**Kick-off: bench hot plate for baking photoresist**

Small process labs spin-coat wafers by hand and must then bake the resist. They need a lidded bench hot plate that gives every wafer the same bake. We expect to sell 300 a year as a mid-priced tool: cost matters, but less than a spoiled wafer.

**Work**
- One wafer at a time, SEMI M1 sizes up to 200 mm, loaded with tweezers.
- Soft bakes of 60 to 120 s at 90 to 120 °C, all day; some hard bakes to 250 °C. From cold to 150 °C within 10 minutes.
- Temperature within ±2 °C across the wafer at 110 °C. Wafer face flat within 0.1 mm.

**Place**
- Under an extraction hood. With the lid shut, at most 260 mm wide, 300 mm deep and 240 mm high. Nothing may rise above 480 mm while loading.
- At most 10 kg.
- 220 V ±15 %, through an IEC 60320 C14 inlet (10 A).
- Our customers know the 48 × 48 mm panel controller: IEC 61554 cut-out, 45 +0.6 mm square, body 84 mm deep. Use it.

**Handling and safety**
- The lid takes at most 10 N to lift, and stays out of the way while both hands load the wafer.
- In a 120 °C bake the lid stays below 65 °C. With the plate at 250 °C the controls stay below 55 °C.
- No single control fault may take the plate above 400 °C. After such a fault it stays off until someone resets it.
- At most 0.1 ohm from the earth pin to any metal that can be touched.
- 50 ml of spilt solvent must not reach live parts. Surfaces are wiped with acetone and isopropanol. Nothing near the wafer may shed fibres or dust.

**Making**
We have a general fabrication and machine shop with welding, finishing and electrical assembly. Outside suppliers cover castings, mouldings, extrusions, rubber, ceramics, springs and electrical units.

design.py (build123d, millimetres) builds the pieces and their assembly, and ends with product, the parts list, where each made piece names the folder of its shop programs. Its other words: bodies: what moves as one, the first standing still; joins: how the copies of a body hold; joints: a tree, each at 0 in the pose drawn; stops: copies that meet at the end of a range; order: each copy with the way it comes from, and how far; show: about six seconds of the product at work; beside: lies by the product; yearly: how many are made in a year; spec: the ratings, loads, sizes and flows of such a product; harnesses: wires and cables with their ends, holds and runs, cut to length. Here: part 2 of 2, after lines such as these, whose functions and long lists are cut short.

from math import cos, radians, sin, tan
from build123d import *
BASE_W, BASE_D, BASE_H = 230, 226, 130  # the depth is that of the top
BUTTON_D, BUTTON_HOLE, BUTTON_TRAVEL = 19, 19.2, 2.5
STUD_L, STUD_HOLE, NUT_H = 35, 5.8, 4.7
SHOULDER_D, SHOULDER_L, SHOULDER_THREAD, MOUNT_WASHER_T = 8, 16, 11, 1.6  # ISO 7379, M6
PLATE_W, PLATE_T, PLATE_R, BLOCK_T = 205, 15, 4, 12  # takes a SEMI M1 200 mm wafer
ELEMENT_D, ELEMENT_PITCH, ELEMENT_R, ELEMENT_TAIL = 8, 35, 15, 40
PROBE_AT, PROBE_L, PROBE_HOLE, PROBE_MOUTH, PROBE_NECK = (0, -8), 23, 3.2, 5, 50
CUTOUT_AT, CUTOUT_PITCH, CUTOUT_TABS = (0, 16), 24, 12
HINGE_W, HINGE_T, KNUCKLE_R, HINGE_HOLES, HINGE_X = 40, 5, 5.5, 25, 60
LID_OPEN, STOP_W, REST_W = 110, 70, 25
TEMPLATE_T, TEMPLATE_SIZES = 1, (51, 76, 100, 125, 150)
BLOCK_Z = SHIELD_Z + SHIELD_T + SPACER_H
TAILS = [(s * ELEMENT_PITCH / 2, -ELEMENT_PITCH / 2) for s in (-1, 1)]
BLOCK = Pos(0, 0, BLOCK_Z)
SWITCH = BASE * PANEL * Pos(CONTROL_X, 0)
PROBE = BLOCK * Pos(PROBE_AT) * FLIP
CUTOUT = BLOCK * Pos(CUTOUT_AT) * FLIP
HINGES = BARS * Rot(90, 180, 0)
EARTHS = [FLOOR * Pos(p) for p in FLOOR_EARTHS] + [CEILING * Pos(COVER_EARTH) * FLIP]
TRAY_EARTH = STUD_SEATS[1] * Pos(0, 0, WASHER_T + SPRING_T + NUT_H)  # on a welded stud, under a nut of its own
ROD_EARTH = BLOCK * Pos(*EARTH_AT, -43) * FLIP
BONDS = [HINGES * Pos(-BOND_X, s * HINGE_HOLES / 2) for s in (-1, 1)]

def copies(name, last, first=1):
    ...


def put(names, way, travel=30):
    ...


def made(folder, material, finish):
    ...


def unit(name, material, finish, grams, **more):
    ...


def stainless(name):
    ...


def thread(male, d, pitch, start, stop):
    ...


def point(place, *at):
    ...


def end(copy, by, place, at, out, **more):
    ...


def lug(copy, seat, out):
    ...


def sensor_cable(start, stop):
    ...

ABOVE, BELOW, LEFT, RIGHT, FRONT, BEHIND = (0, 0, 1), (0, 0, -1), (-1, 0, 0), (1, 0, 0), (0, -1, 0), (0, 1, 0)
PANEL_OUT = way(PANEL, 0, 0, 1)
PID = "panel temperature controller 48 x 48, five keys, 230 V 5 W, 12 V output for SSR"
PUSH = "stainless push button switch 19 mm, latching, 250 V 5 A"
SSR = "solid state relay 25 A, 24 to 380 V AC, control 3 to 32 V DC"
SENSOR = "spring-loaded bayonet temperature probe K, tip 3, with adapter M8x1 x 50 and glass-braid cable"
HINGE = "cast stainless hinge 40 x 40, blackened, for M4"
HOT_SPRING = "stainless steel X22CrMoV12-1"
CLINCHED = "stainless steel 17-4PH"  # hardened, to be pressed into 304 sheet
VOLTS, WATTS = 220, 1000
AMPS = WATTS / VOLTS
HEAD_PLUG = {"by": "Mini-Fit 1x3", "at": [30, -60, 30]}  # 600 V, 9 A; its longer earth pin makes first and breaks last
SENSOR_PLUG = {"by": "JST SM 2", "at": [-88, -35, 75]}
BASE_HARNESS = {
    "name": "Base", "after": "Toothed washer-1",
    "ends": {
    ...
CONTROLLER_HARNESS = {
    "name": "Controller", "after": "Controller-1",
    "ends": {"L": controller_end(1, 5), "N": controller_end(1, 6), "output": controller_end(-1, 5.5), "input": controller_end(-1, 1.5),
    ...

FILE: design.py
# Both plugs are joined by hand through the open sides, with the cover on blocks 100 above its seat.
# Live leads are nickel-plated copper in mica and glass braid, for 450 C.
# Spades and rings are bare nickel-plated steel in glass-fibre sleeves
HEAD_HARNESS = {
    "name": "Head", "after": "Toothed washer-3",
    "ends": {
        **{f"cutout {n}": end("Thermal cutout-1", "spade 6.3", CUTOUT, (s * CUTOUT_TABS / 2, 0, 20), ABOVE) for n, s in ((1, 1), (2, -1))},
        **{f"element {n}": end("Element-1", "spade 6.3", BLOCK, (*p, -ELEMENT_TAIL - 13), BELOW) for n, p in enumerate(TAILS, 1)},
        "cover": lug("Earth stud-3", EARTHS[2], FRONT), "block": lug("Earth rod-1", ROD_EARTH, (0.6, 0.8, 0)),
        "tray": end("Head stud-2", "ring M5", TRAY_EARTH, (0, 0, 0), FRONT, row=BELOW),
        "probe": end("Thermocouple-1", "lead", PROBE, (0, 0, PROBE_NECK + 10), ABOVE),
        "plug": HEAD_PLUG | {"out": FRONT, "mates": "Base.plug", "after": "@head"},
        "sensor": SENSOR_PLUG | {"out": FRONT, "mates": "Controller.sensor", "after": "@head"},
    },
    "holds": {"fork": {"at": [15, -25, 75], "along": [0, -0.6, -0.8]}},
    "runs": [["cutout 2", 95, [-15, 12, 95], "element 1"], ["cutout 1", 90, "fork"], ["element 2", 42, "fork"],
             ["block", 70, "fork"], ["block", 70, "cover"], ["cover", 65, "tray"],
             {"via": ["fork", 160, [0, -70, 60], [0, -105, 35], "plug"], "cover": "white sleeve"}, ["probe", 210, [-15, -35, 98], [-45, -70, 112], [-85, -80, 95], "sensor"]],
    "wires": [["L3", "plug.1", "cutout 1.1", "1 mm2 mica black", AMPS],
              ["L4", "cutout 2.1", "element 1.1", "1 mm2 mica white", AMPS],
              ["N1", "element 2.1", "plug.3", "1 mm2 mica blue", AMPS],
              ["PE", "plug.2", "block.1", "1 mm2 PTFE green-yellow"],
              ["PE", "block.1", "cover.1", "1 mm2 PTFE green-yellow"],
              ["PE", "cover.1", "tray.1", "1 mm2 PTFE green-yellow"]],
    "cables": [sensor_cable("probe", "sensor")],
}
LID_HARNESS = {
    "name": "Lid", "after": "Toothed washer-6",
    "ends": {"tray": lug("Stop bar-1", BONDS[0], LEFT), "lid": lug("Lid-1", BONDS[1], LEFT)},
    "runs": [{"via": ["tray", 66, "lid"], "cover": "sleeve"}],
    "wires": [["PE", "tray.1", "lid.1", "1 mm2 PTFE flex green-yellow"]],  # strands of 0.05
}

product = {
    "name": "Photoresist baking hot plate",
    "yearly": 300,
    "pieces": {
        "Chassis": made("chassis", "stainless steel 304", "stainless steel"),
        "Cover": made("cover", "stainless steel 304", "stainless steel"),
        "Bench bracket": made("bench_bracket", "stainless steel 304", "stainless steel"),
        "Lid": made("lid", "stainless steel 304", "stainless steel"),
        "Tray": made("tray", "stainless steel 304", "stainless steel"),
        "Lid bar": made("lid_bar", "stainless steel 304", "stainless steel"),
        "Handle": made("handle", "peek", "black plastic"),
        "Stop bar": made("stop_bar", "stainless steel 304", "stainless steel"),
        "Post": made("post", "stainless steel 304", "stainless steel"),
        "Lead tube": made("lead_tube", "stainless steel 304", "stainless steel"),
        "Work plate": made("work_plate", "aluminium tooling plate", "dark grey anodised aluminium"),
        "Heater block": made("heater_block", "aluminium tooling plate", "aluminium"),
        "Heat shield": made("heat_shield", "stainless steel 304", "stainless steel"),
        "Spacer": made("spacer", "ceramic steatite", "white ceramic"),
        "Heat sink": made("heat_sink", "aluminium 6063-T6", "aluminium"),
        **{f"Template {d}": made(f"template_{d}", "aluminium 5754", "aluminium") for d in TEMPLATE_SIZES},
        "Element": unit("tubular heating element 220 V 1000 W, 8 mm, meander, cold tails with 6.3 mm tabs", "stainless steel 321", "stainless steel", 270),
        "Thermocouple": unit(SENSOR, "stainless steel", "stainless steel", 10),
        "Probe adapter": unit(SENSOR, "stainless steel", "stainless steel", 9, threads=thread(True, 8, 1, 0, -8)),
        "Thermal cutout": unit("ceramic bimetal thermal cut-out, manual reset, opens at 350 C +-10, 250 V 10 A", "steatite ceramic", "white ceramic", 8),
        "Controller": unit(PID, "abs", "black plastic", 110),
        "Display": unit(PID, "acrylic", "#4a4c52 plastic, lit", 1),
        "Controller clamp": unit(PID, "abs", "grey plastic", 6),
        "Power switch": unit(PUSH, "stainless steel 304", "stainless steel", 22, threads=thread(True, BUTTON_D, 1, 0, -16)),
        "Power button": unit(PUSH, "stainless steel 304", "stainless steel", 4),
        "Switch nut": unit(PUSH, "nickel brass", "nickel", 4, threads=thread(False, BUTTON_D, 1, 0, 3)),
        "Inlet": unit("IEC appliance inlet C14, 10 A, with fuse, screwed, 4.8 mm tabs; ceramic fuse 5 x 20, F 6.3 A", "pa6", "black plastic", 19),
        "Relay base": unit(SSR, "aluminium", "aluminium", 20),
        "Relay": unit(SSR, "white plastic, potted", "white plastic", 75),
        "Relay terminals": unit(SSR, "brass, nickel plated", "nickel", 8),
        "Power relay": unit("power relay, flange mount, two make contacts 250 V 25 A, coil 220 V AC 2 VA, 6.3 mm tabs", "pbt", "black plastic", 85),
        "Terminal strip": unit("terminal strip, 3 poles, 6 mm2, 450 V, 41 A", "pa6", "white plastic", 17),
        "Tie mount": unit("cable tie saddle 16 x 10, for an M3 screw", "pa6", "white plastic", 0.8),
        "Grommet": unit("silicone grommet for a 78 mm hole and a 70 mm tube, 1.2 mm panel, 200 C", "silicone", "black rubber", 16, flexible=True),
        "Hinge fixed leaf": unit(HINGE, "stainless steel 304", "blackened steel", 38),
        "Hinge moving leaf": unit(HINGE, "stainless steel 304", "blackened steel", 31),
        "Foot": unit("rubber foot 20 x 15, screw hole M4, 9 kg", "rubber", "black rubber", 5),
        "Cover screw": stainless("ISO7045 M3x6"),
        "Cutout screw": stainless("ISO7045 M3x6"),
        "Plate screw": stainless("ISO4762 M5x16"),  # tightened to 0.6 N m: 550 N, which hot aluminium bears without creep
        "Plate washer": unit("two disc springs DIN 2093 A, 10 x 5.2 x 0.5, nested, for 500 C", HOT_SPRING, "steel", 0.5),
        "Wafer stop": stainless("ISO2338 3x8"),
        "Mount screw": unit("shoulder screw 8 x 16, M6, ISO 7379, A2", "stainless steel 304", "stainless steel", 14,
                            threads=thread(True, 6, 1, 0, -SHOULDER_THREAD)),  # seated on its shoulder, with ceramic thread lock
        "Mount spring": unit("three disc springs DIN 2093 C, 16 x 8.2 x 0.4, in series, 135 N, for 500 C", HOT_SPRING, "steel", 1.4),
        "Mount washer": stainless("ISO7089 M8"),
        "Hinge screw": stainless("ISO10642 M4x10"),  # set with thread lock for 230 C
        "Tray earth screw": stainless("ISO7045 M4x6"),
        "Lid earth screw": stainless("ISO7045 M4x8"),
        "Handle screw": stainless("ISO7045 M4x8"),
        "Bracket screw": stainless("ISO7045 M4x8"),
        "Head stud": unit("weld stud M5 x 35, ISO 13918 PT, A2", "stainless steel 304", "stainless steel", 4.5,
                          threads=thread(True, 5, 0.8, -2, -STUD_L)),
        "Washer": stainless("ISO7089 M5"),
        "Lock washer": unit("spring lock washer M5, DIN 127 B, 5.1 x 9.2 x 1.2", "zinc steel", "zinc steel", 0.4),
        "Head nut": stainless("ISO4032 M5"),  # tightened to 2.5 N m
        "Earth rod": stainless("ROD M4x60"),
        "Earth nut": stainless("ISO4032 M4"),
        "Earth stud": stainless("STUD M4x10") | {"material": CLINCHED},
        "Toothed washer": unit("toothed lock washer M4, DIN 6798 A", "zinc steel", "zinc steel", 0.1),
        "Clinch nut M3": stainless("CLINCH M3") | {"material": CLINCHED},
        "Clinch nut M4": stainless("CLINCH M4") | {"material": CLINCHED},
        "Foot screw": {"bought": "ISO7045 M4x8"},
        "Relay screw": {"bought": "ISO7045 M4x8"},
        "Sink screw": {"bought": "ISO7045 M4x6"},
        "Inlet screw": {"bought": "ISO10642 M3x8"},
        "Strip screw": {"bought": "ISO7045 M3x16"},
        "Floor screw": {"bought": "ISO7045 M3x10"},
        "Floor nut": {"bought": "ISO10511 M3"},
        "Wafer": unit("silicon wafer 100 mm", "crystal silicon", "chrome", 9.5, prop=True),
    },
    "bodies": {
        "frame": ["Chassis-1"],
        "lid": ["Lid-1", "Lid bar-1", *copies("Hinge moving leaf", 2), *copies("Hinge screw", 8, 5), "Lid earth screw-1", "Toothed washer-6",
                "Handle-1", *copies("Handle screw", 2)],
        "button": ["Power button-1"],
    },
    "joins": [
        # self-clinching nuts and studs hold by a knurl and an undercut that the sheet flows into
        *[[c, "Chassis-1", "press"] for c in copies("Clinch nut M3", 14) + copies("Clinch nut M4", 6) + copies("Earth stud", 2)],
        ["Earth stud-3", "Cover-1", "press"],
        *[[c, "Work plate-1", "press"] for c in copies("Wafer stop", 2)],
        ["Element-1", "Heater block-1", "glue"],  # bedded in heat transfer cement for 650 C, struck off level with the face
        ["Display-1", "Controller-1", "glue"],  # comes fixed in the bought controller
        ["Controller clamp-1", "Controller-1", "snap"],
        ["Stop bar-1", "Tray-1", "weld"],  # TIG, up both corners and along the floor
        ["Lead tube-1", "Tray-1", "weld"],  # TIG, tight all round
        *[[c, "Tray-1", "weld"] for c in copies("Head stud", 4)],  # capacitor discharge, through a template
        ["Lid bar-1", "Lid-1", "weld"],  # TIG, each end to its side skirt, and stitched along the rear skirt
    ],
    "joints": [
        {"name": "lid", "type": "hinge", "on": "frame", "moves": "lid", "at": point(HINGES, 0, 0, KNUCKLE_R), "axis": LEFT,
         "range": [0, LID_OPEN]},  # its weight holds it on either stop
        {"name": "power", "type": "slide", "on": "frame", "moves": "button", "at": point(SWITCH, 0, 0, 2), "axis": -PANEL_OUT,
         "range": [0, BUTTON_TRAVEL]},  # latches at one push and springs back at the next
    ],
    "stops": [{"joint": "lid", "at": 0, "between": ["Lid-1", "Tray-1"]}, {"joint": "lid", "at": LID_OPEN, "between": ["Lid-1", "Stop bar-1"]}],
    "harnesses": [CONTROLLER_HARNESS, BASE_HARNESS, HEAD_HARNESS, LID_HARNESS],
    "beside": ["Wafer-1", *[f"Template {d}-1" for d in TEMPLATE_SIZES]],
    "order": [
        {"put": ["Chassis-1"]},
        *[{"put": copies("Clinch nut M3", n + 2, n), "path": [[x, 0, 0], [0, y, 0], [0, 0, BASE_H]]}
          for n, x, y in ((1, 20, 50), (4, 20, -50), (7, -20, 50), (10, -20, -50))],
        put(copies("Clinch nut M3", 14, 13), FRONT),
        *[{"put": [f"Clinch nut M4-{n}", f"Clinch nut M4-{n + 2}"], "path": [[0, 0, 10], [0, y, 0], [0, 0, BASE_H]]}
          for n, y in ((1, 50), (2, -50))],
        {"put": copies("Clinch nut M4", 6, 5), "path": [[0, 0, 10], [0, 50, 0], [0, 0, BASE_H]]},
        put(copies("Earth stud", 2), BELOW),
        put(copies("Foot", 4), BELOW),
        put(copies("Foot screw", 4), BELOW),
        put("Bench bracket-1", BELOW),
        put(copies("Bracket screw", 2), BELOW),
        {"put": ["Heat sink-1"], "path": [[0, 0, 10], [0, -20, 0], [0, 0, BASE_H]]},
        put(copies("Sink screw", 2), BELOW),
        put(["Relay base-1", "Relay-1", "Relay terminals-1"], ABOVE, 140),
        put(copies("Relay screw", 2), ABOVE),
        put(["Power relay-1", "Terminal strip-1", *copies("Tie mount", 2)], ABOVE, 140),
        put(copies("Strip screw", 2) + copies("Floor screw", 4), ABOVE),
        put(copies("Floor nut", 6), BELOW),
        put("Inlet-1", BEHIND, 40),
        put(copies("Inlet screw", 2), BEHIND),
        put(["Power switch-1", "Power button-1"], PANEL_OUT, 50),
        put("Switch nut-1", -PANEL_OUT, 45),
        {"group": "controller", "steps": [{"put": ["Controller-1", "Display-1"]}]},
        put("@controller", PANEL_OUT, 100),
        put("Controller clamp-1", -PANEL_OUT, 90),
        put(copies("Toothed washer", 2), ABOVE),
        put(copies("Earth nut", 2), ABOVE),
        {"group": "tray", "steps": [
            {"put": ["Tray-1"]}, put("Stop bar-1", BEHIND), put("Lead tube-1", BELOW), put(copies("Head stud", 4), BELOW)]},
        {"group": "cover", "steps": [{"put": ["Cover-1"]}, put("Earth stud-3", ABOVE), put("Grommet-1", ABOVE)]},
        {"group": "head", "steps": [
            {"put": ["Heater block-1"]},
            put("Element-1", ABOVE, 80),
            put("Work plate-1", ABOVE),
            put(copies("Wafer stop", 2), ABOVE),
            put(copies("Washer", 14, 5), BELOW),
            put(copies("Plate washer", 10), BELOW),
            put(copies("Plate screw", 10), BELOW),
            put(["Probe adapter-1", "Thermocouple-1"], BELOW, 80),
            put("Thermal cutout-1", BELOW, 60),
            put(copies("Cutout screw", 2), BELOW, 60),
            put("Earth rod-1", BELOW, 70),
            put("Earth nut-6", BELOW, 60),
            put("Earth nut-5", BELOW),
            put(copies("Spacer", 4), BELOW, 60),
            put("Heat shield-1", BELOW, 70),
            put(copies("Spacer", 8, 5), BELOW, 60),
            put("@tray", BELOW, 100),
            put(copies("Mount washer", 4), BELOW),
            put(copies("Mount spring", 4), BELOW),
            put(copies("Mount screw", 4), BELOW),
            put(copies("Post", 4), BELOW, 60),
            put("@cover", BELOW, 60),
            put(copies("Washer", 4), BELOW),
            put(copies("Lock washer", 4), BELOW),
            put(copies("Head nut", 4), BELOW),
            put(copies("Toothed washer", 4, 3), BELOW),
            put("Lock washer-5", BELOW),
            put([*copies("Earth nut", 4, 3), "Head nut-5"], BELOW)]},
        put("@head", ABOVE, 150),
        put(copies("Cover screw", 6), LEFT),
        put(copies("Cover screw", 12, 7), RIGHT),
        {"group": "lid", "steps": [
            {"put": ["Lid-1"]}, put("Lid bar-1", BELOW, 50), put("Handle-1", FRONT), put(copies("Handle screw", 2), BEHIND)]},
        put("@lid", ABOVE, 60),
        put(["Hinge fixed leaf-1", "Hinge moving leaf-1"], BEHIND),
        put(["Hinge fixed leaf-2", "Hinge moving leaf-2"], BEHIND),
        put(copies("Hinge screw", 8), BEHIND),
        put(copies("Toothed washer", 6, 5), BEHIND),
        put(["Tray earth screw-1", "Lid earth screw-1"], BEHIND),
        put("Wafer-1", ABOVE),
        *[put(f"Template {d}-1", ABOVE) for d in TEMPLATE_SIZES],
    ],
    "show": [
        {"move": {"power": BUTTON_TRAVEL}, "seconds": 0.5},
        {"light": True, "seconds": 1},
        {"move": {"lid": LID_OPEN}, "seconds": 2.5},
        {"move": {"lid": 0}, "seconds": 2},
    ],
    "spec": {
        "volts": VOLTS, "watts": WATTS, "grams": 9000, "wafer": 200, "range_c": [25, 300],
        "hot": {"Work plate-1": 300, "Heater block-1": 305, "Element-1": 355},
        "mates": [["Work plate-1", "wafer chuck 200", [0, 0, BLOCK_Z + BLOCK_T + PLATE_T], ABOVE], ["Inlet-1", "IEC 60320 C14"]],
    },
}
